# Sprung drive wheel for light AGVs

## Who needs it
Builders of automated guided vehicles of 200 to 300 kg. Two units, left and right, drive the vehicle and steer it by their difference in speed; casters carry the rest. On uneven floors a rigidly mounted drive wheel loses its grip.

## Volume
2,000 a year.

## Drive
- 24 V motor, 200 W for an hour at a time, run by the vehicle's driver (20 A peak), which also does the braking
- Wheel 135 mm in diameter, 100 rpm (0.7 m/s), both ways
- 30 motor turns to one wheel turn, as the drivers are set up
- At least 200 N of steady pull
- Position signals at 5 V, in steps of 1 mm of travel or less

## Load and floor
- Carries 45 kg of the vehicle when level
- Follows bumps and dips of 6 mm, with at least 200 N on the floor
- Withstands 700 N on the tread together with 30 N m at the wheel
- Bearing life of 10,000 hours at rated load
- Indoors, dry, dusty

## Fit
- Mounting face 183 mm above the floor when level
- Four M8 chassis bolts from above, 62 mm apart along the axle and 118 mm in the direction of travel
- Between the bolts the chassis is open over 40 x 130 mm, 15 mm upward
- Bay: 240 mm along the axle, 180 mm in the direction of travel, cable not counted
- At least 30 mm of ground clearance
- One cable, ending in a twelve-way plug of 4.2 mm pitch
- At most 8.5 kg

## Service
The wheel comes off on site with hand tools, without opening the drive.

## Design

## What the floor and the driver ask for

The motor gives 200 W at 100 x 30 = 3,000 rpm, so 200 / 314 = 0.64 N m. Times 30 that is 19.1 N m. I allow 78 % for gears, bearings and seal, which leaves 15 N m at the wheel and 15 / 0.0675 = 222 N of pull. At the driver's peak I count on 30 N m and 444 N.

The worst case is 700 N upward on the tread with 444 N along the floor. The vehicle runs both ways, so nothing may depend on direction.

## Keeping the wheel on the floor, and the motor off it

| Choice | Taken | Rejected | Why it loses |
|---|---|---|---|
| Suspension | Block sliding on two vertical posts | Swing arm, 100 mm long, pivot at axle height | Pull changes the wheel load by 222 x 67.5 / 100 = 150 N, up one way and down the other |
| Drive | Geared motor | Motor in the hub | 15 / 0.64 = 23 times the torque; even with an air gap 100 mm across instead of 49, the 22 mm stack becomes 22 x 23 x 0.49² = about 120 mm, three times the wheel's width |
| Gearbox | Parallel shafts, output 18 mm below the motor | Coaxial planetary in the same 90 mm frame | Leaves 67.5 - 45 = 22.5 mm under the motor; 30 is asked |
| Reduction | Three stages | Two stages | The case is 83 mm inside, which leaves 41.5 - 18 = 23.5 mm below the output's axis. There 16 teeth of module 1 can drive 45 at most, 2.8:1; the other stage's 10.7:1 would need a 90 mm wheel |

Motor, gearbox, carrier block and wheel therefore lie in one row. The block slides on posts that hang from the mounting plate.

## Springs and stops

The slide has 15 mm of travel and rides at 7. Two springs of 15 N/mm are preloaded by 8 mm:

- extended: 2 x 15 x 8 = 240 N
- level: 2 x 15 x 15 = 450 N, the 45 kg asked
- on the buffers: 2 x 15 x 23 = 690 N

The floor also carries about 6 kg of block, motor and wheel, or 60 N. A ring on each post ends compression; a washer under each post meets the bushing and ends extension.

## Posts and bushings: the tightest spot

The tread's centre is 47 mm from the posts, and the pull acts 105 mm below the bushings' middle. At 700 N and 444 N each bushing takes 700 x 0.047 / 2 = 16.5 N m one way and 444 x 0.105 / 2 = 23.3 N m the other, together 28.5, besides about 300 N of side load. A long 20 mm bushing is rated at about 27. At rated pull and ride height it sees 16 to 18 N m. The rare peak on a full bump is thus 6 % over the rating, with the side load on top, and larger bushings of this kind would thicken the block and move the wheel further out. Posts and bushings must change before release so that they carry the moment and the side load together. Still to be worked out is a guide that bears on the posts at points further apart: the posts' screws have 39 - 30 = 9 mm to spare above the clearance asked, and the slide must stay free enough to leave 200 N on the floor in a dip.

The posts are 20 mm, hardened, and stand 10 mm deep in the plate. At the plate's face the worst bending is about 43 N m, or 56 MPa beside the tapped hole.

## Gears and shafts

The stages are 12:45 helical, 15:48 spur and 16:40 spur: 3.75 x 3.2 x 2.5 = 30. The fast first stage is helical for quiet running. At 30 N m the last mesh carries 30 / 0.020 = 1,500 N; over 14 mm at module 1 and a form factor of 0.3 that is about 360 MPa at the tooth root, hence case-hardened steel.

The output shaft runs in two bearings. A 6004 sits in the block, 35 mm from the tread's centre, and a 6901 floats in the gear cover. The wheel's 829 N (700 and 444 combined) bends the 20 mm shaft with 29 N m at the 6004, or 37 MPa. Beside the last gear the shaft narrows to 14 mm: an estimated 1,230 N on the 6901, 23.5 mm away, gives 29 N m and 107 MPa. One 42 mm bore in the block takes both the 6004 and the gearbox's pilot, so they line up.

The wheel slides on a keyed seat. One M8 screw at 25 N m clamps it with about 15.6 kN, so that friction carries the rated torque and the key only the peaks: 30 N m puts 46 MPa on its flank.

## Motor and its signals

Twelve wound teeth surround eight magnets across a 0.5 mm air gap. Each magnet spans 32 degrees, an arc at which the cogging from its two edges cancels; it must be held within half a degree. Three Hall latches read an eight-pole ring: 24 edges a turn x 30 = 720, or 424 / 720 = 0.6 mm of travel.

## Materials and processes at 2,000 a year

| Pieces | Material | Process | What it asks of the shape |
|---|---|---|---|
| Mounting plate, carrier block | 6061-T6 | Milled from billet | Plain prisms; bushing seats bored in one set-up |
| Wheel hub | 6061-T6 | Turned, broached | Alike on both faces |
| Gear case, gear cover, motor housings | A380 | Die-cast, then bored | Draft, 0.5 mm stock on seats |
| Gears, countershafts, motor shaft | 16MnCr5 | Turned, hobbed, case-hardened, ground | Room for the hob to run out |
| Output shaft | 42CrMo4 | Turned, hardened under the seal, ground | Cone that leads the seal's lip |
| Posts | Hardened shaft steel | Cut, faced, tapped | Soft core for threads |
| Tread, buffers | TPU | Moulded | Tread anchored through the rim |
| Washers, spacer, rotor core | 11SMnPb30 | Turned | Plain steps |
| Cable cap, its base, sensor holder | PA6-GF30 | Injection moulded | Even walls, draft |

Bought: bushings, bearings, seals, wound stator, magnets, keys, screws and connectors. The suspension springs are coiled to order, the gasket is die-cut from card, and the Hall board is etched and populated on FR4.

## Cable on a moving block

Each phase has two 0.75 mm² cores, which run unbroken from the vehicle's plug to a plug at the winding. Ribs in the cap and its base squeeze the 8.5 mm jacket to 7.4 and take the pull. A free loop follows the 15 mm of travel; the vehicle must tie it up clear of the floor.

## Assembly and service

1. Bushings go into the block; the three gear sets go into the open case together, and the case goes on the block.
2. The 6004 is pressed on while the case is still open, with an anvil behind the shaft. With the cover on, the press would push the shaft against a cast floor 1.5 mm thick.
3. Grease, gasket and cover follow, then the finished motor. Four long M6 screws clamp the row to the block.
4. The wheel goes on, then springs, plate and posts.
5. The slide is held on its buffers before the post screws are tightened, so that the bushings set the posts' spacing.

One screw frees the wheel.

## Check against the brief

| Target | Verdict |
|---|---|
| 0.7 m/s, 30:1 | Met: 0.71 m/s at 100 rpm |
| 200 W for an hour | To be tested; about 30 W of heat in the motor and 44 W in the gearbox |
| 200 N pull | 222 N by calculation; the 78 % is to be tested, and so is the grip on a dusty floor, which must reach 200 / 510 = 0.39 |
| Steps of 1 mm, at 5 V | Met: 0.6 mm; the latches run on the driver's 5 V, to which its inputs must pull up their open collectors |
| 45 kg level | Met: 450 N |
| 6 mm bumps and dips | Met: 8 up, 7 down; 270 N from the springs in the dip |
| 700 N with 30 N m | Missed at the bushings by 6 % in moment alone; the 6901 keeps a static factor of only about 1.2 |
| 10,000 h | Estimated 13,000 h or more at the 6901; to be tested. Missed at two 607s, each in its worse direction of turning. Beside the first gear about 300 N at 800 rpm gives (2,340 / 300)³ x 10⁶ / 48,000 = 9,900 h; on the second countershaft about 480 N at 250 rpm gives (2,340 / 480)³ x 10⁶ / 15,000 = 7,700 h. Stronger bearings must go in both places before release. The bushings' life isn't shown and must be worked out with their new guide |
| Mounting face 183 mm | Met: 190 extended, less 7 |
| Chassis opening | Met: post screw heads stand 8 mm proud inside it |
| Bay 240 x 180 | Met: 212.5 over the wheel screw, 162 |
| Clearance 30 mm | Met once the vehicle ties up the cable: 39 under the posts' screws on a full bump |
| 8.5 kg | Met by estimate: 6.8 kg budgeted, about 7.4 summed over the pieces; to be weighed |
| Wheel off on site | Met: one screw, then 38 mm outward |
| Chassis bolts, cable | Met: M8 threads at 62 x 118 mm; one cable with a twelve-way plug |
| Dust | To be tested; bushings, bearings and output shaft are sealed |

Other weak spots: resting on the buffers, the floor load with the unit's own weight is 690 + 60 = 750 N, above the 700 asked. The new posts and bushings, and the 6901, must therefore be worked out for 750 N at least. Peak pull at ride height needs a friction of 444 / 510 = 0.87, so the wheel will usually slip first. Safe standstill without power is missed: an unpowered vehicle can roll, and run into someone. Before release the vehicle needs a brake that stops and holds it without power. Its torque, place and wiring are still to be worked out: the bay leaves 240 - 212.5 = 27.5 mm along the axle, and the cable's eleven cores leave one way free in the plug, where a brake's coil needs two. The model still has the posts and bushings described above, and it has no brake yet.

design.py (build123d, millimetres) builds the pieces and their assembly, and ends with product, the parts list, where each made piece names the folder of its shop programs. Its other words: bodies: what moves as one, the first standing still; joins: how the copies of a body hold; joints: a tree, each at 0 in the pose drawn; flexible: thin and springy; stops: copies that meet at the end of a range; couples: gears, screws, belts and cables; springs: their two ends; cables: drawn only; order: each copy with the way it comes from, and how far; show: about six seconds of the product at work; stands: false if it is held, hung or bolted down; mounted: what a wall, door or bench holds; part_of: the larger machine; yearly: how many are made in a year; spec: the ratings, loads, sizes and flows of such a product; drives: what moves each axis; tools: tool points with their payload; tolerances: datums, sizes and fits that matter, by piece. Part 1 of 2:

FILE: design.py
"""Sprung single-wheel AGV drive module: 24 V 200 W brushless motor, 30:1 gearbox, 135 mm wheel, two-post suspension."""
import functools
import math
from collections import namedtuple

from build123d import *


# x runs along the axle toward the wheel, from the plane of the posts; y is the direction of travel.
# The pieces of the gearmotor and the wheel are built about their own z, which lies along x in the product.
LEAD, BREAK = 0.5, 0.3  # lead-in chamfer of bores and shaft ends; broken edges
PRESS, GEAR_PRESS = 0.02, 0.03  # interference of press fits and of the gears on their ground seats, on diameter
END_FLOAT = 0.3  # of the countershafts with their bearings, toward the wheel; it takes up the gasket and the seats' depths
SLIP = 0.04  # clearance of pilots and glued seats, on diameter
STOCK, CAST_R = 0.5, 0.8  # machining stock and inside corners of castings
DRAFT, CORE_DRAFT, CAP_DRAFT, BOSS_DRAFT = 1, 1.5, 2, 3
PITCH = {2.5: 0.45, 3: 0.5, 4: 0.7, 5: 0.8, 6: 1, 8: 1.25}


class Bearing(namedtuple("Bearing", "bore outside width")):
    """A sealed deep-groove ball bearing (2RS) on a k5 journal. Its outer ring slides in an H7 bore of its own size, or is pressed into an M7 seat."""
    journal = property(lambda b: b.bore + 0.004)
    tight_seat = property(lambda b: b.outside - 0.008)


B607, B6200, B6201 = Bearing(7, 19, 6), Bearing(10, 30, 9), Bearing(12, 32, 10)
B6000, B6004, B6901 = Bearing(10, 26, 8), Bearing(20, 42, 12), Bearing(12, 24, 6)
K5 = {7: (0.001, 0.007), 10: (0.001, 0.007), 12: (0.001, 0.009), 20: (0.002, 0.011)}  # ISO 286, by the bearing's bore
M7 = (-0.025, 0)  # ISO 286, for the 6201's seat
Clip = namedtuple("Clip", "thick groove_d groove_w band")
WHEEL_CLIP, MOTOR_CLIP = Clip(1.75, 44.5, 1.85, 4.1), Clip(1.2, 33.7, 1.3, 3)  # DIN 472 for bores of 42 and 32
SHAFT_CLIP = Clip(1, 11.5, 1.1, 1.7)  # DIN 471 for a shaft of 12

# Wheel
WHEEL_D, WHEEL_W, WHEEL_X = 135, 40, 27
TREAD_EDGE, TREAD_CROWN = 2.5, 0.3
HUB_D, HUB_FACE_D, SKIRT = 120, 104, 3  # the tread wraps the rim of the hub
ANCHORS, ANCHOR_D, ANCHOR_PCD = 12, 5, 111  # holes through the rim, in which the tread joins its two skirts
DISH_D, DISH = 94, 2  # alike on both faces, so that the wheel fits either way round
WHEEL_BORE, END_WASHER_D, END_WASHER_T, SPACER_D, SPACER_BORE = 20, 32, 6, 25, 20.1
AXLE_Z = WHEEL_D / 2

# Mounting plate
PLATE_W, PLATE_L, PLATE_T, PLATE_CORNER, PLATE_Z = 80, 146, 22, 5, 168
MOUNT_D, MOUNT_PITCH = 8, (62, 118)  # tapped M8 right through for the chassis bolts
ACCESS_D = 16
POST_RECESS, POST_HOLE, SPRING_RECESS = 10, 9, 5  # the posts' sockets take their bending

# Suspension
POST_D, POST_Y, POST_PLAY, POST_THREAD = 20, 53, 0.05, (8, 16)  # the play of the g6 shafting is drawn in the bores
BUSH_D, BUSH_L, BUSH_SEAL_D, BUSH_SEAL_T = 32, 80, 28, 2  # LMK20LUU
BUSH_FLANGE, BUSH_FLANGE_D, BUSH_FLANGE_T, BUSH_PCD, BUSH_SINK, BUSH_THREAD = 42, 54, 8, 43, 5.1, (5, 8.5)
BUFFER_D, BUFFER_T, BUFFER_NOSE_D, BUFFER_NOSE, BUFFER_GRIP = 40, 8, 32, 2, 0.6
STOP_WASHER_D, WASHER_T, WASHER_BORE = 30, 3, 8.5
SPRING_Y, SPRING_D, SPRING_WIRE, SPRING_COILS, SPRING_PRELOAD = 20, 22, 3.2, 10.5, 8  # 15 N/mm each
SPRING_POCKET_D, SPRING_POCKET = 23, 30

# Carrier block
BLOCK_T, BLOCK_L, BLOCK_TOP, BLOCK_END = 48, 162, 137, 78
SUPPORT_X = 6  # inner face of the 6004 that carries the wheel
BOLT_THREAD = (6, 12.5)

# Gearmotor: 90 frame, four M6 on a circle of 104, output 18 below the motor
FRAME, FRAME_R, BOLT_PCD, BOLT_HOLE, OFFSET = 90, 10, 104, 6.6, 18
CASE_L, GASKET_T, COVER_T, FLANGE_T, FRONT_L, BAND_L, REAR_L = 48.5, 0.5, 7, 11.5, 16.5, 18, 19
SCALLOP_R, SCALLOP_PCD, LOBE_R, BACK_R = 13.5, 117, 2.5, 1
WALL, BOLT_BOSS_D, BOSS_WALL, ROOM_R = 3.5, 13, 4, 2.5
GASKET_BOSS_D, GASKET_HOLE, LAND_D = 15, 8.4, 77  # the cover is faced for the gasket outside the land's circle
CASE_BOSS, COVER_BOSS, RELIEF = 10.5, 3, 0.5
CASE_PILOT_D, CASE_PILOT_L, PINION_HOLE = B6004.outside - SLIP, 10, 10.2
TRACK_D, SEAL_D, SEAL_W = 26, 37, 7  # DIN 3760
SHOULDER_D, SEAL_LEAD = 23.5, 3.5  # a cone of 20 degrees leads the seal's lip from the 6004's shoulder on to its track
SHAFT_HOLE = TRACK_D + 0.5  # it steadies the shaft and spares the lip until the 6004 is in
DOWEL_D, DOWEL_BORE, DOWEL_L = 8, 6.4, 10
DOWEL_IN_CASE, DOWEL_IN_COVER = (DOWEL_D, 5.5), (DOWEL_D + SLIP, 4.5)  # seats
PILOT_D, PILOT_RECESS, PILOT_L = 83, 2, 1.9
CORD, CORD_ROOM, JOINT_RING_D, FRONT_HOLE = 1.5, 1.15, 22, 21  # O-rings, squeezed 23 %

# Motor
MOTOR_WALL, REGISTER_D, REGISTER_L, FRONT_WALL, REAR_WALL = 5.5, 80, 2.3, 2.5, 3
FLANGE_POCKET_AT, FLANGE_POCKET_D, FLANGE_POCKET = (40, 29), 5, 8.5
FRONT_BOSS, FRONT_SEAT, REAR_SEAT = 2.7, 5.5, 7  # the front boss and the two bearings, from the stator's faces
WAVE_D, WAVE_BORE, WAVE_STRIP, WAVE_T, WAVE_PRESS, WAVES = 29.6, 23, 0.3, 0.8, 0.2, 3
TIE_PCD, TIE_ANGLE, TIE_BOSS_D, TIE_HOLE, TIE_SINK_D, TIE_SINK, TIE_THREAD = 88, 28, 9, 4.3, 7.5, 4.5, (4, 9)
STATOR_D, STATOR_FLATS, STATOR_STEP, STATOR_BORE = 96, 88.2, 2, 49
SLOTS, SLOT_R, SLOT_MOUTH, TOOTH_W = 12, (26, 35), 2.5, 6.5
LINER, END_PLATE, COIL_R, COIL_T = 0.5, 1, (27, 33.5), 3
POLES, MAGNET_D, MAGNET_T, MAGNET_ARC, CORE_BORE = 8, 48, 3, 32, 14  # at this arc the magnets' two edges cancel each other's cogging
SENSE_D, SENSE_BORE, SENSE_T, SENSE_GAP, SENSE_STEP_D = 40, 30, 3, 1, 36
BOARD_R, BOARD_T, BOARD_SEAT, BOARD_BOSS_D, BOARD_HOLE, BOARD_THREAD = (19.5, 36.5), 1.6, 6, 6.5, 2.7, (2.5, 4.1)
BOARD_SCREW_R, BOARD_SCREW_ANGLES = 31.5, (198, 258, 318)
HALL_R, HALL_ANGLES, HALL_BODY, HALL_PITCH, HALL_HOLE = 22.4, (210, 270, 330), (1.6, 4.1, 3), 1.27, 0.75
HOLDER_R, HOLDER_ARC, HOLDER_T, TOWER, PEG_D, PEG_ANGLES = (20, 25), 142, 1.6, (3.8, 6.3), 2, (240, 300)
LEAD_SLOT, SOCKET_AT, SOCKET_H = (1.5, 3.8), (28.3, -3.2), 3.4
LINK_H, PHASE_R, PHASE_ANGLE = 0.8, 29.5, 158  # the phase socket lies on the links between the coils
PHASE_BODY, PHASE_NOSE, PHASE_GRIP, PHASE_PITCH, PHASE_TAIL = (11.5, 9, 5.2), (10.3, 6, 4), 5, 3.5, (1.5, 4.2)  # Amass MR30

# Cable outlet and earth screw
CAP_X, CAP_D, CAP_H, CAP_WALL, BASE_T, PAD_H = -120, 26, 10, 1.8, 3.5, 44.4
NECK_L, NECK_W, CROWN_D, CROWN_H, GROOVES_X, GROOVE_W, GROOVE_DEEP = 20.5, 13, 19, 1.5, (13, 15.7, 18.4), 1, 0.6
CAP_SCREW_Y, CAP_HOLE, NOTCH_W, NOTCH_FLOOR = 9.2, 3.4, 6.8, 6.5
OUTLET_X, OUTLET_D, SPIGOT_D, SPIGOT_BORE, SPIGOT_L, GROOVE_D = -4, 11.2, 11, 9.4, 6, 15.2  # the Hall plug passes the spigot
CABLE_D, CABLE_GRIP, CABLE_H, SADDLE_H = 8.5, 0.2, 4.2, 2
CLAMP_XS, CLAMP_T, CLAMP_D = (7.5, 12), 1.2, 7.4  # two ribs of cap and base, which the screws draw into the jacket
EARTH_X, EARTH_UP, EARTH_PAD_D, EARTH_WASHER_T = -119.5, 21.5, 9, 0.8
CAP_THREAD, EARTH_THREAD = (3, 4.8), (4, 6.3)  # blind, so that the motor stays shut
RIB_W, RIB_R, CAP_RIB_R, EARTH_RIB_R = 4, 1.8, 37.5, 35.6  # the ribs that take these threads
PLUG_AT, PLUG_PITCH, PLUG_BODY = (-75, 95), 4.2, (26.4, 10, 9.6)
STRIPPED, STRAP_W, STRAP_T, STRAP_HEAD = 20, 2.5, 1, (4.5, 4.5, 3.5)  # a cable tie binds the jacket's end


class Gear(namedtuple("Gear", "teeth module shift helix width")):
    """An involute gear of 20 degrees; the module is the normal one."""
    backlash = 0.04
    pitch_r = property(lambda g: g.teeth * g.module / math.cos(math.radians(g.helix)) / 2)
    tip_r = property(lambda g: g.pitch_r + g.module * (1 + g.shift))
    root_r = property(lambda g: g.pitch_r - g.module * (1.25 - g.shift))
    twist = property(lambda g: math.degrees(math.tan(math.radians(g.helix)) / g.pitch_r))  # degrees a mm


# 45/12 x 48/15 x 40/16 = 30
PINION_1, WHEEL_1 = Gear(12, 0.6, 0, 31, 8.5), Gear(45, 0.6, 0, -31, 7)
PINION_2, WHEEL_2 = Gear(15, 0.8, 0.3, 0, 12), Gear(48, 0.8, -0.3, 0, 9)
PINION_3, WHEEL_3 = Gear(16, 1, 0.3, 0, 15), Gear(40, 1, -0.3, 0, 14)
SEAT_1, SEAT_2, SEAT_3, GEAR_GAP = 9, 12, 16, 1
PINION_GAP = 2  # from the end of the motor's pinion to the second gear
Taper = namedtuple("Taper", "start end")
Key = namedtuple("Key", "size length in_shaft in_hub")  # DIN 6885 A
KEY_1, KEY_2, KEY_3, WHEEL_KEY = Key(3, 6, 1.8, 1.4), Key(4, 8, 2.5, 1.8), Key(5, 12, 3, 2.3), Key(6, 32, 3.5, 2.8)
ROTOR_KEY = Key(5, 12, 3, 2.3)
END_THREAD = (8, 21)  # at 25 N m its screw clamps the hub so hard that friction carries the rated torque


def polar(r, angle):
    return r * math.cos(math.radians(angle)), r * math.sin(math.radians(angle))


# Stations along the axle
MOTOR_Z = AXLE_Z + OFFSET
CASE_X = -BLOCK_T / 2 - CASE_L
COVER_X = CASE_X - GASKET_T - COVER_T
FRONT_X = COVER_X - FRONT_L
BAND_X = FRONT_X - BAND_L
REAR_X = BAND_X - REAR_L
STACK_X, STACK_L = BAND_X - STATOR_STEP, BAND_L + 2 * STATOR_STEP
GEARS_X, GEARS_END = COVER_X + COVER_T + COVER_BOSS, -BLOCK_T / 2 - CASE_BOSS
JOURNAL_X = GEARS_X - B607.width
WHEEL_1_X = GEARS_X + GEAR_GAP
WHEEL_2_X = GEARS_X + PINION_1.width + PINION_GAP
WHEEL_3_X = WHEEL_2_X + WHEEL_2.width + GEAR_GAP
SEAL_X = -BLOCK_T / 2 + CASE_PILOT_L - SEAL_W - LEAD
FRONT_BEARING_X, ROTOR_X = FRONT_X + FRONT_SEAT, BAND_X - REAR_SEAT - B6200.width
SHAFT_CLIP_X = FRONT_BEARING_X + B6201.width
SENSE_X, BOARD_X = STACK_X - SENSE_GAP - SENSE_T, REAR_X + BOARD_SEAT
LINK_X = STACK_X - END_PLATE - COIL_T - LINK_H
HUB_X, HUB_END = WHEEL_X + DISH, WHEEL_X + WHEEL_W - DISH
SPACER_X = SUPPORT_X + B6004.width
HALL_LIFT = SENSE_X - BOARD_X - BOARD_T

# Heights
BUSH_TOP = BLOCK_TOP + BUSH_FLANGE_T
POST_Z = BUSH_TOP - BUSH_L
POST_L = PLATE_Z + POST_RECESS - POST_Z
TRAVEL = PLATE_Z - BUFFER_T - BUSH_TOP
SPRING_Z = BLOCK_TOP - SPRING_POCKET
SPRING_L = PLATE_Z + SPRING_RECESS - SPRING_Z
CAP_Z = MOTOR_Z + PAD_H + BASE_T

# Centres, seen along the axle from the motor's axis
MOTOR, OUTPUT, FIRST = (0, 0), (0, -OFFSET), (0, PINION_1.pitch_r + WHEEL_1.pitch_r)
STAGE_2, STAGE_3, SPAN = PINION_2.pitch_r + WHEEL_2.pitch_r, PINION_3.pitch_r + WHEEL_3.pitch_r, FIRST[1] + OFFSET
RISE = (STAGE_3**2 - STAGE_2**2 + SPAN**2) / (2 * SPAN)
SECOND = (math.sqrt(STAGE_3**2 - RISE**2), RISE - OFFSET)
CORNERS = (45, 135, 225, 315)
BOLTS = [polar(BOLT_PCD / 2, a) for a in CORNERS]
DOWELS = BOLTS[::2]
TIES = [polar(TIE_PCD / 2, TIE_ANGLE + 90 * k) for k in range(4)]
TIE_CORE = TIE_THREAD[0] - PITCH[TIE_THREAD[0]]
FLANGE_POCKETS = [(i * x, j * y) for x, y in (FLANGE_POCKET_AT, FLANGE_POCKET_AT[::-1]) for i in (-1, 1) for j in (-1, 1)]
BOARD_SCREWS = [polar(BOARD_SCREW_R, a) for a in BOARD_SCREW_ANGLES]
POSTS, SPRINGS = [(0, -POST_Y), (0, POST_Y)], [(0, -SPRING_Y), (0, SPRING_Y)]
BUSH_SCREWS = [(x, y + py) for _, py in POSTS for x, y in (polar(BUSH_PCD / 2, a) for a in CORNERS)]
MOUNTS = [(i * MOUNT_PITCH[0] / 2, j * MOUNT_PITCH[1] / 2) for i, j in ((-1, -1), (1, -1), (1, 1), (-1, 1))]
ANCHOR_HOLES = [polar(ANCHOR_PCD / 2, 360 * k / ANCHORS) for k in range(ANCHORS)]
CLIP_GROOVES = (SUPPORT_X - WHEEL_CLIP.groove_w, SPACER_X)

# Shafts, as (diameter or pinion, length) from the motor's end
COLLAR_D, COLLAR_L, NECK_D = 11.9, 1.1, 6.8
MOTOR_SHAFT = [(B6200.journal, B6200.width), (CORE_BORE + PRESS, REAR_SEAT + BAND_L + STATOR_STEP), (16, FRONT_SEAT - STATOR_STEP),
               (B6201.journal, B6201.width), (SHAFT_CLIP.groove_d, SHAFT_CLIP.groove_w), (COLLAR_D, COLLAR_L),
               (NECK_D, GEARS_X - SHAFT_CLIP_X - SHAFT_CLIP.groove_w - COLLAR_L), (PINION_1, PINION_1.width)]
FIRST_SHAFT = [(B607.journal, B607.width), (SEAT_1 + GEAR_PRESS, GEAR_GAP + WHEEL_1.width), (PINION_2, PINION_2.width),
               (9, GEARS_END - WHEEL_1_X - WHEEL_1.width - PINION_2.width), (B607.journal, B607.width)]
SECOND_SHAFT = [(B607.journal, B607.width), (10, WHEEL_2_X - GEARS_X), (SEAT_2 + GEAR_PRESS, WHEEL_2.width),
                (PINION_3, PINION_3.width), (12.5, GEAR_GAP), (B6000.journal, B6000.width)]
# The output shaft runs in two bearings: the 6004 in the block locates it, and the 6901 floats in the cover
OUTPUT_SHAFT = [(B6901.journal, B6901.width), (14, WHEEL_3_X - GEARS_X), (SEAT_3 + GEAR_PRESS, WHEEL_3.width),
                (TRACK_D, SUPPORT_X - SEAL_LEAD - WHEEL_3_X - WHEEL_3.width), (Taper(TRACK_D, SHOULDER_D), SEAL_LEAD),
                (B6004.journal, B6004.width), (WHEEL_BORE - PRESS, HUB_END - SPACER_X - LEAD)]
ROTOR_KEY_X = STACK_X + STACK_L / 2
KEY_1_X, KEY_2_X = WHEEL_1_X + WHEEL_1.width / 2 - GEAR_GAP / 4, WHEEL_2_X + WHEEL_2.width / 2
KEY_3_X, WHEEL_KEY_X = WHEEL_3_X + WHEEL_3.width / 2, (HUB_X + HUB_END) / 2 - LEAD


def sliding_seat(size, relief_d, play=0):
    """An H7 seat whose shoulder meets the outer ring alone."""
    return [(size.outside, size.width + play), (relief_d, size.width + play + RELIEF)]


# Bores, as (diameter, depth from the mouth)
COVER_607, CASE_607, SEAT_6000 = sliding_seat(B607, 15), sliding_seat(B607, 15, END_FLOAT), sliding_seat(B6000, 22, END_FLOAT)
SEAT_6901 = [(B6901.outside, B6901.width + RELIEF)]
SHAFT_WAY, SEAL_SEAT = [(SHAFT_HOLE, CASE_BOSS + CASE_PILOT_L - SEAL_W - LEAD)], [(SEAL_D, SEAL_W + LEAD)]
SEAT_6201 = [(B6201.tight_seat, FRONT_SEAT - FRONT_BOSS + B6201.width), (FRONT_HOLE, FRONT_L + PILOT_L - FRONT_BOSS)]
SEAT_6200 = [(B6200.outside, B6200.width + WAVE_T)]  # H7: the ring slides on the wave washer
CASE_SEATS = [(FIRST, CASE_607), (SECOND, SEAT_6000), (OUTPUT, SHAFT_WAY)]
COVER_SEATS = [(FIRST, COVER_607), (SECOND, COVER_607), (OUTPUT, SEAT_6901)]
JOINT_RING_SEAT = [(JOINT_RING_D + 2 * CORD, CORD_ROOM - PILOT_RECESS + PILOT_L)]


# Shapes that several pieces share

def half_section(points, blend=0):
    """The half section through (radius, z), to be revolved about z; blend rounds the corners off the axis and the base."""
    with BuildSketch(Plane.XZ) as section:
        with BuildLine():
            Polyline(*points, close=True)
        make_face()
        if blend:
            fillet([v for v in section.vertices() if min(v.X, abs(v.Y)) > 0.01], blend)
    return section.sketch


def turned(points, blend=0):
    with BuildPart() as piece:
        revolve(half_section(points, blend), Axis.Z)
    return piece.part


def ring_outline(outside, bore, length, lead):
    r, b = outside / 2, bore / 2
    return [(b + lead, 0), (r - lead, 0), (r, lead), (r, length - lead), (r - lead, length), (b + lead, length), (b, length - lead), (b, lead)]


def ring(outside, bore, length, lead=0):
    if lead:
        return turned(ring_outline(outside, bore, length, lead))
    return turned([(bore / 2, 0), (outside / 2, 0), (outside / 2, length), (bore / 2, length)])


def bore(steps, way=-1, lead=LEAD):
    """A stepped bore whose chamfered mouth lies at z = 0, running along z the given way."""
    r = steps[0][0] / 2
    points, last = [(0, 0), (r + lead, 0)] if lead else [(0, 0)], lead
    for d, depth in steps:
        points += [(d / 2, last), (d / 2, depth)]
        last = depth
    return turned([(x, way * z) for x, z in points + [(0, last)]])


def tapped(thread, way=-1):
    """A blind thread (size, depth), drilled 1.5 pitches deeper."""
    d, depth = thread
    return bore([(d, depth), (d - PITCH[d], depth + 1.5 * PITCH[d])], way, 0)


def cored(steps, way):
    """The drafted core that leaves stock in a stepped bore."""
    points, last = [(0, 0)], 0
    for d, depth in steps:
        r, floor = d / 2 - STOCK, depth - STOCK
        if floor - last > 1:
            points += [(r, last), (r - (floor - last) * math.tan(math.radians(BOSS_DRAFT)), floor)]
            last = floor
    return turned([(x, way * z) for x, z in points + [(0, last)]], STOCK)


def cone(d, height, draft, blend=0):
    """A drafted boss or pin, d across at z = 0; a negative height points down."""
    return turned([(0, 0), (d / 2, 0), (d / 2 - abs(height) * math.tan(math.radians(draft)), height), (0, height)], blend)


def drafted(outline, height, angle):
    """The outline raised (or sunk) along z, its sides leaning in by the angle."""
    root = level(outline.vertices()[0].Z)
    prisms = [Solid.extrude(face, (0, 0, abs(height))) for face in outline.faces()]
    raised = [p.draft(p.faces() - p.faces().filter_by(Axis.Z), root, angle) for p in prisms]
    return Compound(raised if height > 0 else [p.mirror(root) for p in raised])


def at_height(z, centres):
    return [(x, y, z) for x, y in centres]


def level(z):
    return Plane.XY.offset(z)


def frame_outline(plane):
    with BuildSketch(plane) as outline:
        RectangleRounded(FRAME, FRAME, FRAME_R)
    return outline.sketch


def lobed_outline(plane):
    """The motor's section: the frame, scalloped at its corners to pass the four long screws."""
    with BuildSketch(plane) as outline:
        Rectangle(FRAME, FRAME)
        with PolarLocations(SCALLOP_PCD / 2, 4, CORNERS[0]):
            Circle(SCALLOP_R, mode=Mode.SUBTRACT)
        fillet(outline.vertices(), LOBE_R)
    return outline.sketch


def gear_room(plane, boss_d):
    with BuildSketch(plane) as room:
        Rectangle(FRAME - 2 * WALL, FRAME - 2 * WALL)
        with PolarLocations(BOLT_PCD / 2, 4, CORNERS[0]):
            with Locations(Rot(0, 0, -CORNERS[0]) * Pos(boss_d / 2, boss_d / 2)):
                RectangleRounded(2 * boss_d, 2 * boss_d, boss_d / 2, mode=Mode.SUBTRACT)
        fillet([v for v in room.vertices() if max(abs(v.X), abs(v.Y)) > FRAME / 2 - WALL - 0.01], ROOM_R)
    return room.sketch


def motor_room(plane, ribs=False):
    """The hollow of the motor's housings: a wall that is thinner round the scallops, with a boss for each tie screw, and ribs for the cap's screws and the earth screw."""
    with BuildSketch(plane) as room:
        Rectangle(FRAME - 2 * MOTOR_WALL, FRAME - 2 * MOTOR_WALL)
        with PolarLocations(SCALLOP_PCD / 2, 4, CORNERS[0]):
            Circle(SCALLOP_R + WALL, mode=Mode.SUBTRACT)
        with Locations(*TIES):
            Circle(TIE_BOSS_D / 2, mode=Mode.SUBTRACT)
        if ribs:
            with Locations((-CAP_SCREW_Y, CAP_RIB_R), (CAP_SCREW_Y, CAP_RIB_R)):
                Trapezoid(RIB_W + 2 * MOTOR_WALL, MOTOR_WALL, 45, rotation=180, align=(Align.CENTER, Align.MAX), mode=Mode.SUBTRACT)
            with Locations((-EARTH_RIB_R, EARTH_UP - EARTH_THREAD[0])):
                Rectangle(2 * MOTOR_WALL, SCALLOP_R, align=(Align.MAX, Align.MIN), mode=Mode.SUBTRACT)
        fillet(room.vertices(), RIB_R if ribs else ROOM_R)
    return room.sketch


def floor_edges(casting, z):
    return [edge for face in casting.faces().filter_by(Axis.Z) if abs(face.center().Z - z) < 0.01 for edge in face.edges()]


def bearing_pad(plane, seats):
    """The bosses of the three gear shafts, run together."""
    with BuildSketch(plane) as pad:
        for centre, steps in seats:
            with Locations(centre):
                Circle(steps[0][0] / 2 + BOSS_WALL)
        fillet([v for v in pad.vertices() if sum(abs(math.dist((v.X, v.Y), c) - s[0][0] / 2 - BOSS_WALL) < 0.01 for c, s in seats) > 1], 2.5)
    return pad.sketch


def sector(radii, middle, arc):
    with BuildSketch() as band:
        with BuildLine():
            inner, outer = (CenterArc((0, 0), r, middle - arc / 2, arc) for r in radii)
            Line(inner @ 0, outer @ 0)
            Line(inner @ 1, outer @ 1)
        make_face()
    return band.sketch


def teeth(gear):
    """The toothed body from z = 0 up; there a tooth points along x."""
    pressure = math.atan(math.tan(math.radians(20)) / math.cos(math.radians(gear.helix)))
    base = gear.pitch_r * math.cos(pressure)
    thick = math.pi * gear.pitch_r / gear.teeth + 2 * gear.shift * gear.module * math.tan(pressure) - gear.backlash
    involute = lambda a: math.tan(a) - a
    half = lambda r: math.degrees(thick / 2 / gear.pitch_r + involute(pressure) - involute(math.acos(min(base / r, 1))))
    start, step = max(base, gear.root_r), 360 / gear.teeth
    radii = [start + (gear.tip_r - start) * f for f in (0, 0.15, 0.4, 0.7, 1)]
    foot = half(start) + math.degrees(0.2 * (start - gear.root_r) / gear.root_r)
    edges = []
    for k in range(gear.teeth):
        flanks = [[Vector(polar(r, k * step + side * half(r))) for r in radii] for side in (-1, 1)]
        feet = [Vector(polar(gear.root_r, k * step + a)) for a in (-foot, foot, step - foot)]
        edges += [Edge.make_spline(flank) for flank in flanks]
        edges.append(Edge.make_three_point_arc(flanks[0][-1], polar(gear.tip_r, k * step), flanks[1][-1]))
        edges.append(Edge.make_three_point_arc(feet[1], polar(gear.root_r, (k + 0.5) * step), feet[2]))
        if start > gear.root_r:
            edges += [Edge.make_line(root, flank[0]) for root, flank in zip(feet, flanks)]
    section = Face(Wire.combine(edges)[0])
    if gear.helix:
        return Solid.extrude_linear_with_rotation(section, (0, 0, 0), (0, 0, gear.width), gear.twist * gear.width)
    return Solid.extrude(section, (0, 0, gear.width))


def shaft_outline(steps, pinion_r):
    """The (radius, z) corners of a stepped shaft, with a lead-in at each end and step; pinion_r gives a pinion's radius."""
    sizes = [2 * pinion_r(d) if isinstance(d, Gear) else d for d, _ in steps]
    radii = [(0, 0), *((d.start / 2, d.end / 2) if isinstance(d, Taper) else (d / 2, d / 2) for d in sizes), (0, 0)]
    points, z = [], 0
    for (_, before), (r, last), (after, _), (d, length) in zip(radii, radii[1:], radii[2:], steps):
        lead = 0 if isinstance(d, (Gear, Taper)) else LEAD if 0 in (before, after) else BREAK
        points += [(r - lead, z), (r, z + lead)] if lead and before < r - lead else [(r, z)] * (before != r)
        z += length
        points += [(last, z - lead), (last - lead, z)] if lead and after < last - lead else [(last, z)]
    return points


def shaft(steps, keys=()):
    """A stepped shaft with its pinion, and keyseats (key, z of its middle, seat diameter) toward x."""
    total = sum(length for _, length in steps)
    with BuildPart() as piece:
        revolve(half_section([(0, 0), *shaft_outline(steps, lambda g: g.root_r - 0.2), (0, total)]), Axis.Z)
        for k, (d, _) in enumerate(steps):
            if isinstance(d, Gear):
                with Locations((0, 0, sum(length for _, length in steps[:k]))):
                    add(teeth(d))
        for key, z, seat in keys:
            with BuildSketch(Plane.YZ.offset(seat / 2 - key.in_shaft)):
                with Locations((0, z)):
                    SlotOverall(key.length, key.size, rotation=90)
            extrude(amount=key.size, mode=Mode.SUBTRACT)
    return piece.part


def keyway(key, seat):
    with BuildSketch() as way:
        Rectangle(seat / 2 + key.in_hub, key.size, align=(Align.MIN, Align.CENTER))
    return way.sketch


def gear_wheel(gear, seat, key):
    with BuildPart() as wheel:
        add(teeth(gear))
        add(bore([(seat, gear.width)], 1), mode=Mode.SUBTRACT)
        with Locations((0, 0, gear.width)):
            add(bore([(seat, 1)]), mode=Mode.SUBTRACT)
        extrude(keyway(key, seat), gear.width, mode=Mode.SUBTRACT)
    return wheel.part


# Suspension

def make_mounting_plate():
    with BuildPart() as plate:
        with BuildSketch() as outline:
            Rectangle(PLATE_W, PLATE_L)
            chamfer(outline.vertices(), PLATE_CORNER)
        extrude(amount=PLATE_T)
        with Locations(*at_height(PLATE_T, MOUNTS)):
            CounterSinkHole(MOUNT_D / 2, MOUNT_D / 2 + LEAD, counter_sink_angle=90)
        with Locations(*at_height(PLATE_T, SPRINGS)):
            CounterSinkHole(ACCESS_D / 2, ACCESS_D / 2 + LEAD, counter_sink_angle=90)
        with Locations(*POSTS):
            add(bore([(POST_D + POST_PLAY, POST_RECESS), (POST_HOLE, PLATE_T)], 1), mode=Mode.SUBTRACT)
        with Locations(*SPRINGS):
            add(bore([(SPRING_POCKET_D, SPRING_RECESS)], 1), mode=Mode.SUBTRACT)
    return plate.part


def make_guide_post():
    with BuildPart() as post:
        Cylinder(POST_D / 2, POST_L, align=(Align.CENTER, Align.CENTER, Align.MIN))
        chamfer(post.edges().filter_by(GeomType.CIRCLE), LEAD)
        add(tapped(POST_THREAD, 1), mode=Mode.SUBTRACT)
        with Locations((0, 0, POST_L)):
            add(tapped(POST_THREAD), mode=Mode.SUBTRACT)
    return post.part


def make_buffer():
    r, grip, lean = BUFFER_D / 2, (POST_D - BUFFER_GRIP) / 2, 0.15
    with BuildPart() as buffer:
        revolve(half_section([(grip, 0), (BUFFER_NOSE_D / 2, 0), (r - lean, BUFFER_NOSE), (r, BUFFER_T), (grip + LEAD, BUFFER_T),
                              (grip, BUFFER_T - LEAD)]), Axis.Z)
    return buffer.part


def make_stop_washer():
    return ring(STOP_WASHER_D, WASHER_BORE, WASHER_T, BREAK)


def make_spring():
    # The coil's envelope at its fitted length
    return ring(SPRING_D, SPRING_D - 2 * SPRING_WIRE, SPRING_L)


def block_outline():
    """Seen along the axle, from the axle: the ends slope down to the gearbox's width."""
    top, keel = BLOCK_TOP - AXLE_Z, OFFSET - FRAME / 2
    return [(-FRAME / 2, keel), (FRAME / 2, keel), (BLOCK_L / 2, top - BLOCK_END), (BLOCK_L / 2, top), (-BLOCK_L / 2, top), (-BLOCK_L / 2, top - BLOCK_END)]


def make_carrier_block():
    top = BLOCK_TOP - AXLE_Z
    with BuildPart() as block:
        with BuildSketch(Plane.YZ):
            Polygon(*block_outline(), align=None)
        extrude(amount=BLOCK_T / 2, both=True)
        with Locations(*at_height(top, POSTS)):
            add(bore([(BUSH_D, top - OFFSET + FRAME / 2)]), mode=Mode.SUBTRACT)
        with Locations(*at_height(top, SPRINGS)):
            add(bore([(SPRING_POCKET_D, SPRING_POCKET)]), mode=Mode.SUBTRACT)
        with Locations(*at_height(top, BUSH_SCREWS)):
            add(tapped(BUSH_THREAD), mode=Mode.SUBTRACT)
        # One bore takes the gearbox's pilot and the wheel's bearing
        for way in (-1, 1):
            with Locations(Plane.YZ.offset(-way * BLOCK_T / 2)):
                add(bore([(B6004.outside, BLOCK_T / 2)], way), mode=Mode.SUBTRACT)
        for x in CLIP_GROOVES:
            with BuildSketch(Plane.YZ.offset(x)):
                Circle(WHEEL_CLIP.groove_d / 2)
            extrude(amount=WHEEL_CLIP.groove_w, mode=Mode.SUBTRACT)
        with Locations(Plane.YZ.offset(-BLOCK_T / 2)):
            with Locations(*[(y, z + OFFSET) for y, z in BOLTS]):
                add(tapped(BOLT_THREAD, 1), mode=Mode.SUBTRACT)
    return block.part


# Wheel

def hub_outline():
    """(radius, z) from the bore's inner end, over the rim, to its outer end."""
    b, dish, face, rim = WHEEL_BORE / 2, DISH_D / 2, HUB_FACE_D / 2, HUB_D / 2
    half = [(b, DISH + LEAD), (b + LEAD, DISH), (dish - DISH, DISH), (dish, 0), (face, 0), (face, SKIRT), (rim - 1, SKIRT), (rim, SKIRT + 1)]
    return half + [(r, WHEEL_W - z) for r, z in reversed(half)]


def make_wheel_hub():
    with BuildPart() as hub:
        revolve(half_section(hub_outline()), Axis.Z)
        extrude(keyway(WHEEL_KEY, WHEEL_BORE), WHEEL_W, mode=Mode.SUBTRACT)
        with Locations(*at_height(WHEEL_W, ANCHOR_HOLES)):
            Hole(ANCHOR_D / 2)
    return hub.part


def tyre(stock=0):
    """The wheel's whole outer form, with stock on its crown."""
    r = WHEEL_D / 2
    with BuildPart() as form:
        revolve(half_section([(0, 0), (r - TREAD_CROWN, 0), (r + stock, WHEEL_W / 2), (r - TREAD_CROWN, WHEEL_W), (0, WHEEL_W)]), Axis.Z)
        rims = form.edges().filter_by(GeomType.CIRCLE).sort_by(Axis.Z)
        fillet([rims[0], rims[-1]], TREAD_EDGE)
    return form.part


def make_tread():
    with BuildPart() as tread:
        add(tyre())
        revolve(half_section([(0, 0), *hub_outline()[4:12], (0, WHEEL_W)]), Axis.Z, mode=Mode.SUBTRACT)
        with Locations(*at_height(WHEEL_W / 2, ANCHOR_HOLES)):
            Cylinder(ANCHOR_D / 2, WHEEL_W - SKIRT)
    return tread.part


def make_wheel_spacer():
    return ring(SPACER_D, SPACER_BORE, HUB_X - SPACER_X, BREAK)


def make_end_washer():
    return ring(END_WASHER_D, WASHER_BORE, END_WASHER_T, BREAK)


# Gearbox

def core_pins(d, low, waist, high):
    """Two drafted pins that meet, for a hole that is drilled to d."""
    r, slope = 0.46 * d, math.tan(math.radians(2))
    neck = r - max(waist - low, high - waist) * slope
    return turned([(0, low), (r, low), (neck, waist), (r, high), (0, high)])


@functools.cache
def cast_gear_case():
    floor, face, pilot = CASE_L - WALL, CASE_L + STOCK, CASE_PILOT_L
    with BuildPart() as casting:
        add(drafted(frame_outline(level(-STOCK)), face + STOCK, DRAFT))
        add(drafted(gear_room(level(-STOCK), BOLT_BOSS_D), floor + STOCK, CORE_DRAFT), mode=Mode.SUBTRACT)
        add(drafted(bearing_pad(level(floor), CASE_SEATS), WALL - CASE_BOSS, BOSS_DRAFT))
        fillet(floor_edges(casting, floor), CAST_R)
        with Locations((*OUTPUT, face)):
            add(cone(B6004.outside + 3 * STOCK, pilot, CORE_DRAFT))
        fillet(min(floor_edges(casting, face), key=lambda edge: abs(edge.length - math.pi * CASE_PILOT_D)), CAST_R)
        for centre, steps in CASE_SEATS:
            with Locations((*centre, CASE_L - CASE_BOSS)):
                add(cored(steps, 1), mode=Mode.SUBTRACT)
        with Locations((*OUTPUT, face + pilot)):
            add(cored(SEAL_SEAT, -1), mode=Mode.SUBTRACT)
        with Locations(*BOLTS):
            add(core_pins(BOLT_HOLE, -STOCK, CASE_L / 2, face), mode=Mode.SUBTRACT)
    return casting.part


def spigot(d, z, length):
    """What a turned face at z leaves: all below it, and a chamfered pilot."""
    r = d / 2
    return turned([(0, -FRAME), (FRAME, -FRAME), (FRAME, z), (r, z), (r, z + length - LEAD), (r - LEAD, z + length), (0, z + length)])


def make_gear_case():
    with BuildPart() as case:
        add(cast_gear_case())
        split(bisect_by=Plane.XY, keep=Keep.TOP)
        with Locations(OUTPUT):
            add(spigot(CASE_PILOT_D, CASE_L, CASE_PILOT_L), mode=Mode.INTERSECT)
        for centre, steps in CASE_SEATS:
            with Locations((*centre, CASE_L - CASE_BOSS)):
                add(bore(steps, 1), mode=Mode.SUBTRACT)
        # The seal goes in from outside
        with Locations((*OUTPUT, CASE_L + CASE_PILOT_L)):
            add(bore(SEAL_SEAT), mode=Mode.SUBTRACT)
        with Locations(*BOLTS):
            Hole(BOLT_HOLE / 2)
        with Locations(*DOWELS):
            add(bore([DOWEL_IN_CASE], 1, BREAK), mode=Mode.SUBTRACT)
    return case.part


def make_gasket():
    with BuildPart() as gasket:
        extrude(frame_outline(Plane.XY), GASKET_T)
        extrude(gear_room(Plane.XY, GASKET_BOSS_D), GASKET_T, mode=Mode.SUBTRACT)
        with Locations(*BOLTS):
            Hole(GASKET_HOLE / 2)
    return gasket.part


@functools.cache
def cast_gear_cover():
    face = COVER_T + STOCK
    with BuildPart() as casting:
        add(drafted(frame_outline(level(face)), -face - STOCK, CORE_DRAFT))
        add(drafted(bearing_pad(level(face), COVER_SEATS), COVER_BOSS - STOCK, BOSS_DRAFT))
        fillet([edge for edge in floor_edges(casting, face) if edge.center().length < LAND_D / 2], CAST_R)
        with Locations((0, 0, -STOCK)):
            add(cone(PILOT_D - 2 * STOCK, PILOT_RECESS, BOSS_DRAFT, CAST_R), mode=Mode.SUBTRACT)
        for centre, steps in COVER_SEATS:
            with Locations((*centre, COVER_T + COVER_BOSS)):
                add(cored(steps, -1), mode=Mode.SUBTRACT)
        with Locations((0, 0, COVER_T + COVER_BOSS)):
            add(cone(PINION_HOLE - STOCK, -COVER_T - COVER_BOSS, BOSS_DRAFT), mode=Mode.SUBTRACT)
        with Locations(*BOLTS):
            add(core_pins(BOLT_HOLE, -STOCK, COVER_T / 2, face), mode=Mode.SUBTRACT)
    return casting.part


def make_gear_cover():
    with BuildPart() as cover:
        add(cast_gear_cover())
        split(bisect_by=Plane.XY, keep=Keep.TOP)
        with Locations((0, 0, COVER_T)):
            add(ring(2 * FRAME, LAND_D, COVER_BOSS), mode=Mode.SUBTRACT)
        add(bore([(PILOT_D, PILOT_RECESS)], 1), mode=Mode.SUBTRACT)
        with Locations((0, 0, PILOT_RECESS)):
            add(bore([(PINION_HOLE, COVER_T + COVER_BOSS)], 1), mode=Mode.SUBTRACT)
        for centre, steps in COVER_SEATS:
            with Locations((*centre, COVER_T + COVER_BOSS)):
                add(bore(steps), mode=Mode.SUBTRACT)
        with Locations(*BOLTS):
            Hole(BOLT_HOLE / 2)
        with Locations(*at_height(COVER_T, DOWELS)):
            add(bore([DOWEL_IN_COVER], -1, BREAK), mode=Mode.SUBTRACT)
    return cover.part


FIRST_KEYS = [(KEY_1, KEY_1_X - JOURNAL_X, SEAT_1)]
SECOND_KEYS = [(KEY_2, KEY_2_X - JOURNAL_X, SEAT_2)]
OUTPUT_KEYS = [(KEY_3, KEY_3_X - JOURNAL_X, SEAT_3), (WHEEL_KEY, WHEEL_KEY_X - JOURNAL_X, WHEEL_BORE)]


def make_first_countershaft():
    return shaft(FIRST_SHAFT, FIRST_KEYS)


def make_second_countershaft():
    return shaft(SECOND_SHAFT, SECOND_KEYS)


def make_output_shaft():
    with BuildPart() as output:
        add(shaft(OUTPUT_SHAFT, OUTPUT_KEYS))
        with Locations((0, 0, sum(length for _, length in OUTPUT_SHAFT))):
            add(tapped(END_THREAD), mode=Mode.SUBTRACT)
    return output.part


def make_first_gear():
    return gear_wheel(WHEEL_1, SEAT_1, KEY_1)


def make_second_gear():
    return gear_wheel(WHEEL_2, SEAT_2, KEY_2)


def make_output_gear():
    return gear_wheel(WHEEL_3, SEAT_3, KEY_3)


# Motor

@functools.cache
def cast_front_housing():
    step, face, floor = FRONT_L - FLANGE_T, FRONT_L + STOCK, FRONT_L - FRONT_WALL
    with BuildPart() as casting:
        add(drafted(frame_outline(level(face)), step - face, DRAFT))
        add(drafted(lobed_outline(level(face)), -face - STOCK, DRAFT))
        with Locations((0, 0, face)):
            add(cone(PILOT_D + 2 * STOCK, PILOT_L, BOSS_DRAFT))
        add(drafted(motor_room(level(-STOCK)), floor + STOCK, BOSS_DRAFT), mode=Mode.SUBTRACT)
        with Locations((0, 0, floor)):
            add(cone(B6201.outside + 2 * BOSS_WALL, FRONT_BOSS - floor, BOSS_DRAFT))
        fillet(floor_edges(casting, floor), CAST_R)
        with Locations((0, 0, FRONT_BOSS)):
            add(cored(SEAT_6201[:1], 1), mode=Mode.SUBTRACT)
        with Locations(*BOLTS):
            add(core_pins(BOLT_HOLE, step, step + FLANGE_T / 2, face), mode=Mode.SUBTRACT)
        with Locations(*TIES):
            add(core_pins(TIE_CORE, -STOCK, FRONT_L / 2, face), mode=Mode.SUBTRACT)
        with Locations(*at_height(face, FLANGE_POCKETS)):
            add(cone(FLANGE_POCKET_D, -FLANGE_POCKET - STOCK, BOSS_DRAFT, CAST_R), mode=Mode.SUBTRACT)
    return casting.part


def make_front_housing():
    with BuildPart() as housing:
        add(cast_front_housing())
        split(bisect_by=Plane.XY, keep=Keep.TOP)
        add(spigot(PILOT_D - SLIP, FRONT_L, PILOT_L), mode=Mode.INTERSECT)
        add(bore([(REGISTER_D, REGISTER_L)], 1), mode=Mode.SUBTRACT)
        with Locations((0, 0, FRONT_BOSS)):
            add(bore(SEAT_6201, 1), mode=Mode.SUBTRACT)
        # A circlip locks the front bearing against the helical pinion's thrust
        with Locations((0, 0, FRONT_SEAT)):
            add(bore([(MOTOR_CLIP.groove_d, MOTOR_CLIP.groove_w)], -1, 0), mode=Mode.SUBTRACT)
        with Locations((0, 0, FRONT_L + PILOT_L)):
            add(bore(JOINT_RING_SEAT, -1, 0), mode=Mode.SUBTRACT)
        with Locations(*BOLTS):
            Hole(BOLT_HOLE / 2)
        with Locations(*TIES):
            add(bore([TIE_THREAD, (TIE_CORE, FRONT_L)], 1, 0), mode=Mode.SUBTRACT)
    return housing.part


@functools.cache
def cast_rear_housing():
    face = REAR_L + STOCK
    with BuildPart() as casting:
        add(drafted(lobed_outline(level(face)), -face, DRAFT))
        fillet(floor_edges(casting, 0), BACK_R)
        add(drafted(motor_room(level(face), ribs=True), REAR_WALL - face, BOSS_DRAFT), mode=Mode.SUBTRACT)
        with Locations((0, 0, REAR_WALL)):
            add(cone(B6200.outside + 2 * WALL, REAR_L - REAR_SEAT - REAR_WALL, BOSS_DRAFT))
        with Locations((0, 0, REAR_L - REAR_SEAT)):
            add(cored(SEAT_6200, -1), mode=Mode.SUBTRACT)
        with Locations(*at_height(REAR_WALL, BOARD_SCREWS)):
            add(cone(BOARD_BOSS_D, BOARD_SEAT - REAR_WALL, 2 * BOSS_DRAFT))
        fillet(floor_edges(casting, REAR_WALL), CAST_R)
        with Locations(*TIES):
            add(core_pins(TIE_HOLE, 0, REAR_L / 2, face), mode=Mode.SUBTRACT)
    return casting.part


OUTLET_Z, CAP_SCREW_Z, EARTH_Z = CAP_X + OUTLET_X - REAR_X, CAP_X - REAR_X, EARTH_X - REAR_X


def make_rear_housing():
    top, side = Plane.ZX.offset(PAD_H), Plane.ZY.offset(PAD_H)
    with BuildPart() as housing:
        add(cast_rear_housing())
        split(bisect_by=level(REAR_L), keep=Keep.BOTTOM)
        with Locations((0, 0, REAR_L)):
            add(bore([(REGISTER_D, REGISTER_L)]), mode=Mode.SUBTRACT)
        with Locations((0, 0, REAR_L - REAR_SEAT)):
            add(bore(SEAT_6200), mode=Mode.SUBTRACT)
        with Locations(*TIES):
            add(bore([(TIE_SINK_D, TIE_SINK), (TIE_HOLE, REAR_L)], 1, 0), mode=Mode.SUBTRACT)
        with Locations(*at_height(BOARD_SEAT, BOARD_SCREWS)):
            add(tapped(BOARD_THREAD), mode=Mode.SUBTRACT)
        # The top is faced for the cable cap
        split(bisect_by=top, keep=Keep.BOTTOM)
        with Locations(top):
            with Locations((OUTLET_Z, 0)):
                add(bore([(OUTLET_D, PAD_H - CAP_RIB_R + 1)], -1, 0), mode=Mode.SUBTRACT)
            with Locations((CAP_SCREW_Z, -CAP_SCREW_Y), (CAP_SCREW_Z, CAP_SCREW_Y)):
                add(tapped(CAP_THREAD), mode=Mode.SUBTRACT)
        # Spot face and thread of the earth screw
        with Locations(side):
            with Locations((EARTH_Z, EARTH_UP)):
                add(bore([(EARTH_PAD_D, 1)], 1, 0), mode=Mode.SUBTRACT)
                add(tapped(EARTH_THREAD), mode=Mode.SUBTRACT)
    return housing.part


ROTOR_KEYS = [(ROTOR_KEY, ROTOR_KEY_X - ROTOR_X, CORE_BORE)]


def make_motor_shaft():
    return shaft(MOTOR_SHAFT, ROTOR_KEYS)


ROTOR_CORE = [(SENSE_BORE - SLIP, SENSE_T), (SENSE_STEP_D, SENSE_GAP), (MAGNET_D - 2 * MAGNET_T - SLIP, STACK_L)]


def make_rotor_core():
    length = sum(length for _, length in ROTOR_CORE)
    with BuildPart() as core:
        add(shaft(ROTOR_CORE))
        add(bore([(CORE_BORE, length)], 1), mode=Mode.SUBTRACT)
        with Locations((0, 0, length)):
            add(bore([(CORE_BORE, 1)], -1, BREAK), mode=Mode.SUBTRACT)
        extrude(keyway(ROTOR_KEY, CORE_BORE), length, mode=Mode.SUBTRACT)
    return core.part


def make_rotor_magnet():
    with BuildPart() as magnet:
        extrude(sector((MAGNET_D / 2 - MAGNET_T, MAGNET_D / 2), 0, MAGNET_ARC), STACK_L, dir=(0, 0, 1))
    return magnet.part


def make_stator():
    # The stack of laminations is drawn as one solid
    with BuildPart() as stator:
        with BuildSketch(level(STATOR_STEP)) as band:
            Circle(STATOR_D / 2)
            Rectangle(STATOR_FLATS, STATOR_FLATS, mode=Mode.INTERSECT)
            with PolarLocations(SCALLOP_PCD / 2, 4, CORNERS[0]):
                Circle(SCALLOP_R, mode=Mode.SUBTRACT)
            fillet(band.vertices(), LOBE_R)
            with Locations(*TIES):
                Circle(TIE_HOLE / 2, mode=Mode.SUBTRACT)
        extrude(amount=BAND_L)
        add(ring(REGISTER_D - SLIP, 2 * SLOT_R[1], STACK_L))
        with BuildSketch():
            Circle(SLOT_R[1])
            Circle(SLOT_R[0], mode=Mode.SUBTRACT)
            with PolarLocations(sum(SLOT_R) / 2, SLOTS):
                Rectangle(2 * TOOTH_W, TOOTH_W, mode=Mode.SUBTRACT)
            with PolarLocations(SLOT_R[0] - 1, SLOTS, 180 / SLOTS):
                Rectangle(2 * SLOT_MOUTH, SLOT_MOUTH)
            Circle(STATOR_BORE / 2)
        slots = extrude(amount=STACK_L, mode=Mode.PRIVATE)
        Cylinder(SLOT_R[1] + 1, STACK_L, align=(Align.CENTER, Align.CENTER, Align.MIN))
        add(slots, mode=Mode.SUBTRACT)
    return stator.part


def make_slot_insulator():
    length = COIL_R[1] - COIL_R[0]
    with BuildPart() as insulator:
        with PolarLocations(sum(COIL_R) / 2, SLOTS):
            with Locations((0, 0, STACK_L / 2)):
                Box(length, TOOTH_W + 2 * LINER, STACK_L + 2 * END_PLATE)
                Box(length, TOOTH_W, STACK_L, mode=Mode.SUBTRACT)
        with Locations((0, 0, -END_PLATE), (0, 0, STACK_L)):
            with PolarLocations(SLOT_R[1] - 1, SLOTS):
                Box(4, TOOTH_W, END_PLATE, align=(Align.CENTER, Align.CENTER, Align.MIN))
            add(ring(2 * SLOT_R[1] + 4, 2 * SLOT_R[1], END_PLATE))
    return insulator.part


# On the links' face: x points outward, the socket's mouth lies at y = 0 and faces -y
PHASE_PLACE = Rot(0, 0, PHASE_ANGLE) * Pos(PHASE_R, -PHASE_BODY[1] / 2)

def make_winding():
    # Twelve coils in star; their turns and links are drawn as solid copper
    inside, end = (TOOTH_W + 2 * LINER, STACK_L + 2 * END_PLATE), -END_PLATE - COIL_T
    with BuildPart() as coil:
        with BuildSketch(Plane.YZ.offset(COIL_R[0])):
            with Locations((0, STACK_L / 2)):
                RectangleRounded(inside[0] + 2 * COIL_T, inside[1] + 2 * COIL_T, COIL_T)
                Rectangle(*inside, mode=Mode.SUBTRACT)
        extrude(amount=COIL_R[1] - COIL_R[0])
    with BuildPart() as winding:
        with PolarLocations(0, SLOTS):
            add(coil.part)
        # The links between the coils, and the three phase terminals
        with Locations((0, 0, end - LINK_H)):
            add(ring(2 * COIL_R[1] - 1, 2 * COIL_R[1] - 7, 1.5))
            with Locations(PHASE_PLACE * Pos(0, PHASE_BODY[1] + PHASE_TAIL[1] - 1, (PHASE_TAIL[0] - PHASE_BODY[2]) / 2)):
                with GridLocations(PHASE_PITCH, 0, 3, 1):
                    Box(2, 2, COIL_T + 1, align=(Align.CENTER, Align.CENTER, Align.MIN))
    return winding.part


def hall_places(z=0):
    return [Location((*polar(HALL_R, a), z), a) for a in HALL_ANGLES]


def make_hall_board():
    with BuildPart() as board:
        with BuildSketch():
            add(sector(BOARD_R, 270, 180))
            with Locations(*BOARD_SCREWS):
                Circle(BOARD_HOLE / 2, mode=Mode.SUBTRACT)
            with Locations(*[polar(HALL_R, a) for a in PEG_ANGLES]):
                Circle(PEG_D / 2 + 0.05, mode=Mode.SUBTRACT)
            with Locations(*hall_places()):
                with GridLocations(0, HALL_PITCH, 1, 3):
                    Circle(HALL_HOLE / 2, mode=Mode.SUBTRACT)
        extrude(amount=BOARD_T, dir=(0, 0, 1))
    return board.part


def make_sensor_holder():
    socket = HALL_BODY[2] / 2
    with BuildPart() as holder:
        extrude(sector(HOLDER_R, 270, HOLDER_ARC), HOLDER_T, dir=(0, 0, 1))
        with Locations(*hall_places(HOLDER_T)):
            add(drafted(Face.make_rect(*TOWER), HALL_LIFT + socket - HOLDER_T, DRAFT))
        with BuildSketch(level(HALL_LIFT)):
            with Locations(*hall_places()):
                Rectangle(HALL_BODY[0] + 0.1, HALL_BODY[1] + 0.1)
        extrude(amount=socket, mode=Mode.SUBTRACT)
        with Locations(*hall_places()):
            add(drafted(Face.make_rect(*LEAD_SLOT), HALL_LIFT, DRAFT), mode=Mode.SUBTRACT)
        with Locations(*[polar(HALL_R, a) for a in PEG_ANGLES]):
            add(cone(PEG_D, -BOARD_T, BOSS_DRAFT))
    return holder.part


# Cable outlet

def cap_outline(plane, inset=0):
    """A round head that narrows to the neck."""
    r, w = CAP_D / 2, NECK_W / 2
    tangent = polar(r, math.degrees(math.atan2(w, NECK_L) + math.acos(r / math.hypot(NECK_L, w))))
    with BuildSketch(plane) as outline:
        with BuildLine():
            Polyline((tangent[0], -tangent[1]), (NECK_L, -w), (NECK_L, w), tangent)
            ThreePointArc(tangent, (-r, 0), (tangent[0], -tangent[1]))
        make_face()
        if inset:
            offset(amount=-inset, kind=Kind.INTERSECTION)
        fillet(outline.vertices().group_by(Axis.X)[-1], 1)
    return outline.sketch


def notches(plane, wall=0):
    """The two screw notches, grown by a wall."""
    with BuildSketch(plane) as pair:
        with GridLocations(0, 2 * (CAP_SCREW_Y + NOTCH_W / 2), 1, 2):
            RectangleRounded(NOTCH_W + 2 * wall, 2 * NOTCH_W + 2 * wall, 1 + wall)
    return pair.sketch


def arch(x, d, height):
    """The cap's way for the cable at x: round on top, and open below."""
    with BuildSketch(Plane.YZ.offset(x)) as way:
        with Locations((0, height)):
            Circle(d / 2)
        Polygon((-d / 2 - 0.15, 0), (d / 2 + 0.15, 0), (d / 2, height), (-d / 2, height), align=None)
    return way.sketch


def saddle(x, d, height):
    """What closes an arch under the cable."""
    with BuildSketch(Plane.YZ.offset(x)) as seat:
        with Locations((0, BASE_T)):
            Trapezoid(d, SADDLE_H, 88, align=(Align.CENTER, Align.MIN))
        with Locations((0, BASE_T + height)):
            Circle(d / 2, mode=Mode.SUBTRACT)
    return seat.sketch


def cap_hollow():
    """The room for the leads, the cable's mouth and the screw holes, less the clamp's ribs."""
    roof = CAP_H - CAP_WALL
    with BuildPart() as hollow:
        add(drafted(cap_outline(Plane.XY, CAP_WALL + 0.3), roof, CAP_DRAFT))
        add(drafted(notches(level(roof), 1.2), -roof, DRAFT), mode=Mode.SUBTRACT)
        fillet(hollow.edges().group_by(Axis.Z)[-1], CAP_WALL / 3)
        with GridLocations(0, 2 * CAP_SCREW_Y, 1, 2):
            add(cone(CAP_HOLE + 0.2, NOTCH_FLOOR, DRAFT))
        for x in CLAMP_XS:
            with Locations((x, 0, roof)):
                add(drafted(Face.make_rect(CLAMP_T + 0.2, CAP_D), -roof, DRAFT), mode=Mode.SUBTRACT)
            extrude(arch(x, CLAMP_D, CABLE_H), CLAMP_T, both=True)
        extrude(arch(NECK_L, CABLE_D - CABLE_GRIP, CABLE_H - CABLE_GRIP), NECK_L / 4, dir=(-1, 0, 0))
    return hollow.part


def make_cable_cap():
    with BuildPart() as grooves:
        with Locations(*[(x, 0, CAP_H / 2) for x in GROOVES_X]):
            Box(GROOVE_W, CAP_D, CAP_H)
        add(drafted(cap_outline(Plane.XY, GROOVE_DEEP), CAP_H - GROOVE_DEEP, CAP_DRAFT), mode=Mode.SUBTRACT)
    with BuildPart() as cap:
        add(drafted(cap_outline(Plane.XY), CAP_H, CAP_DRAFT))
        fillet(cap.edges().group_by(Axis.Z)[-1], 0.6)
        revolve(half_section([(0, CAP_H), (CAP_D / 2 - 1.2, CAP_H), (CROWN_D / 2, CAP_H + CROWN_H), (0, CAP_H + CROWN_H)]), Axis.Z)
        add(grooves.part, mode=Mode.SUBTRACT)
        add(drafted(notches(level(CAP_H + CROWN_H)), NOTCH_FLOOR - CAP_H - CROWN_H, DRAFT), mode=Mode.SUBTRACT)
        add(cap_hollow(), mode=Mode.SUBTRACT)
    return cap.part


def make_cap_base():
    with BuildPart() as base:
        add(drafted(cap_outline(level(BASE_T)), -BASE_T, CAP_DRAFT))
        extrude(saddle(NECK_L - 0.3, CABLE_D - CABLE_GRIP, CABLE_H + CABLE_GRIP), 2, dir=(-1, 0, 0))
        for x in CLAMP_XS:
            extrude(saddle(x, CLAMP_D, CABLE_H), CLAMP_T / 2, both=True)
        with Locations((OUTLET_X, 0)):
            add(ring(GROOVE_D, SPIGOT_D, CORD_ROOM), mode=Mode.SUBTRACT)
            add(cone(SPIGOT_D, -SPIGOT_L, DRAFT))
            with Locations((0, 0, BASE_T)):
                add(cone(SPIGOT_BORE, -BASE_T - SPIGOT_L, CORE_DRAFT), mode=Mode.SUBTRACT)
                add(cone(SPIGOT_BORE + 2 * LEAD, -2 * LEAD, 45), mode=Mode.SUBTRACT)
        with Locations((0, -CAP_SCREW_Y, BASE_T), (0, CAP_SCREW_Y, BASE_T)):
            add(cone(CAP_HOLE + 0.1, -BASE_T, DRAFT), mode=Mode.SUBTRACT)
    return base.part


# Bought parts

def cap_screw(d, length):
    """ISO 4762."""
    head, key = {4: (7, 3), 5: (8.5, 4), 6: (10, 5), 8: (13, 6)}[d]
    with BuildPart() as screw:
        revolve(half_section([(0, -length), (d / 2 - 0.5, -length), (d / 2, 0.5 - length), (d / 2, 0), (head / 2, 0), (head / 2, 0.9 * d),
                              (head / 2 - 0.1 * d, d), (0, d)]), Axis.Z)
        with BuildSketch(level(d)):
            RegularPolygon(key / 2, 6, major_radius=False)
        extrude(amount=-0.55 * d, mode=Mode.SUBTRACT)
    return screw.part


def pan_screw(d, length):
    """ISO 7045."""
    head, height = {2.5: (5, 2.1), 3: (5.6, 2.4), 4: (8, 3.1)}[d]
    with BuildPart() as screw:
        revolve(half_section([(0, -length), (d / 2 - 0.3, -length), (d / 2, 0.3 - length), (d / 2, 0), (head / 2, 0), (head / 2, 0.45 * height),
                              (0.3 * head, height), (0, height)]), Axis.Z)
        with BuildSketch(level(height)):
            Rectangle(d, d / 5)
            Rectangle(d / 5, d)
        extrude(amount=-height / 2, mode=Mode.SUBTRACT)
    return screw.part


def bearing_rings(size):
    # Balls, cage and seals are left out
    race = size.bore + 0.32 * (size.outside - size.bore)
    return ring(race, size.bore, size.width), ring(size.outside, race + 0.6, size.width, 0.3)


def o_ring(inside):
    with BuildPart() as seal:
        Torus((inside + CORD) / 2, CORD / 2)
    return seal.part


def parallel_key(key):
    """Lies along z, on the floor of its seat at x = 0."""
    with BuildPart() as piece:
        with BuildSketch(Plane.YZ):
            SlotOverall(key.length, key.size, rotation=90)
        extrude(amount=key.size)
    return piece.part


def make_ball_bushing():
    """LMK20LUU; z = 0 is the flange's seat."""
    with BuildPart() as bush:
        with BuildSketch():
            Circle(BUSH_FLANGE_D / 2)
            Rectangle(BUSH_FLANGE, BUSH_FLANGE, mode=Mode.INTERSECT)
        extrude(amount=BUSH_FLANGE_T)
        with Locations((0, 0, BUSH_FLANGE_T - BUSH_L)):
            add(ring(BUSH_D - 0.01, POST_D + POST_PLAY, BUSH_L, 0.4))
            add(bore([(BUSH_SEAL_D, BUSH_SEAL_T)], 1, 0), mode=Mode.SUBTRACT)
        with Locations((0, 0, BUSH_FLANGE_T)):
            CounterBoreHole((POST_D + POST_PLAY) / 2, BUSH_SEAL_D / 2, BUSH_SEAL_T)
            with PolarLocations(BUSH_PCD / 2, 4, CORNERS[0]):
                CounterBoreHole(5.5 / 2, 9 / 2, BUSH_SINK)
    return bush.part
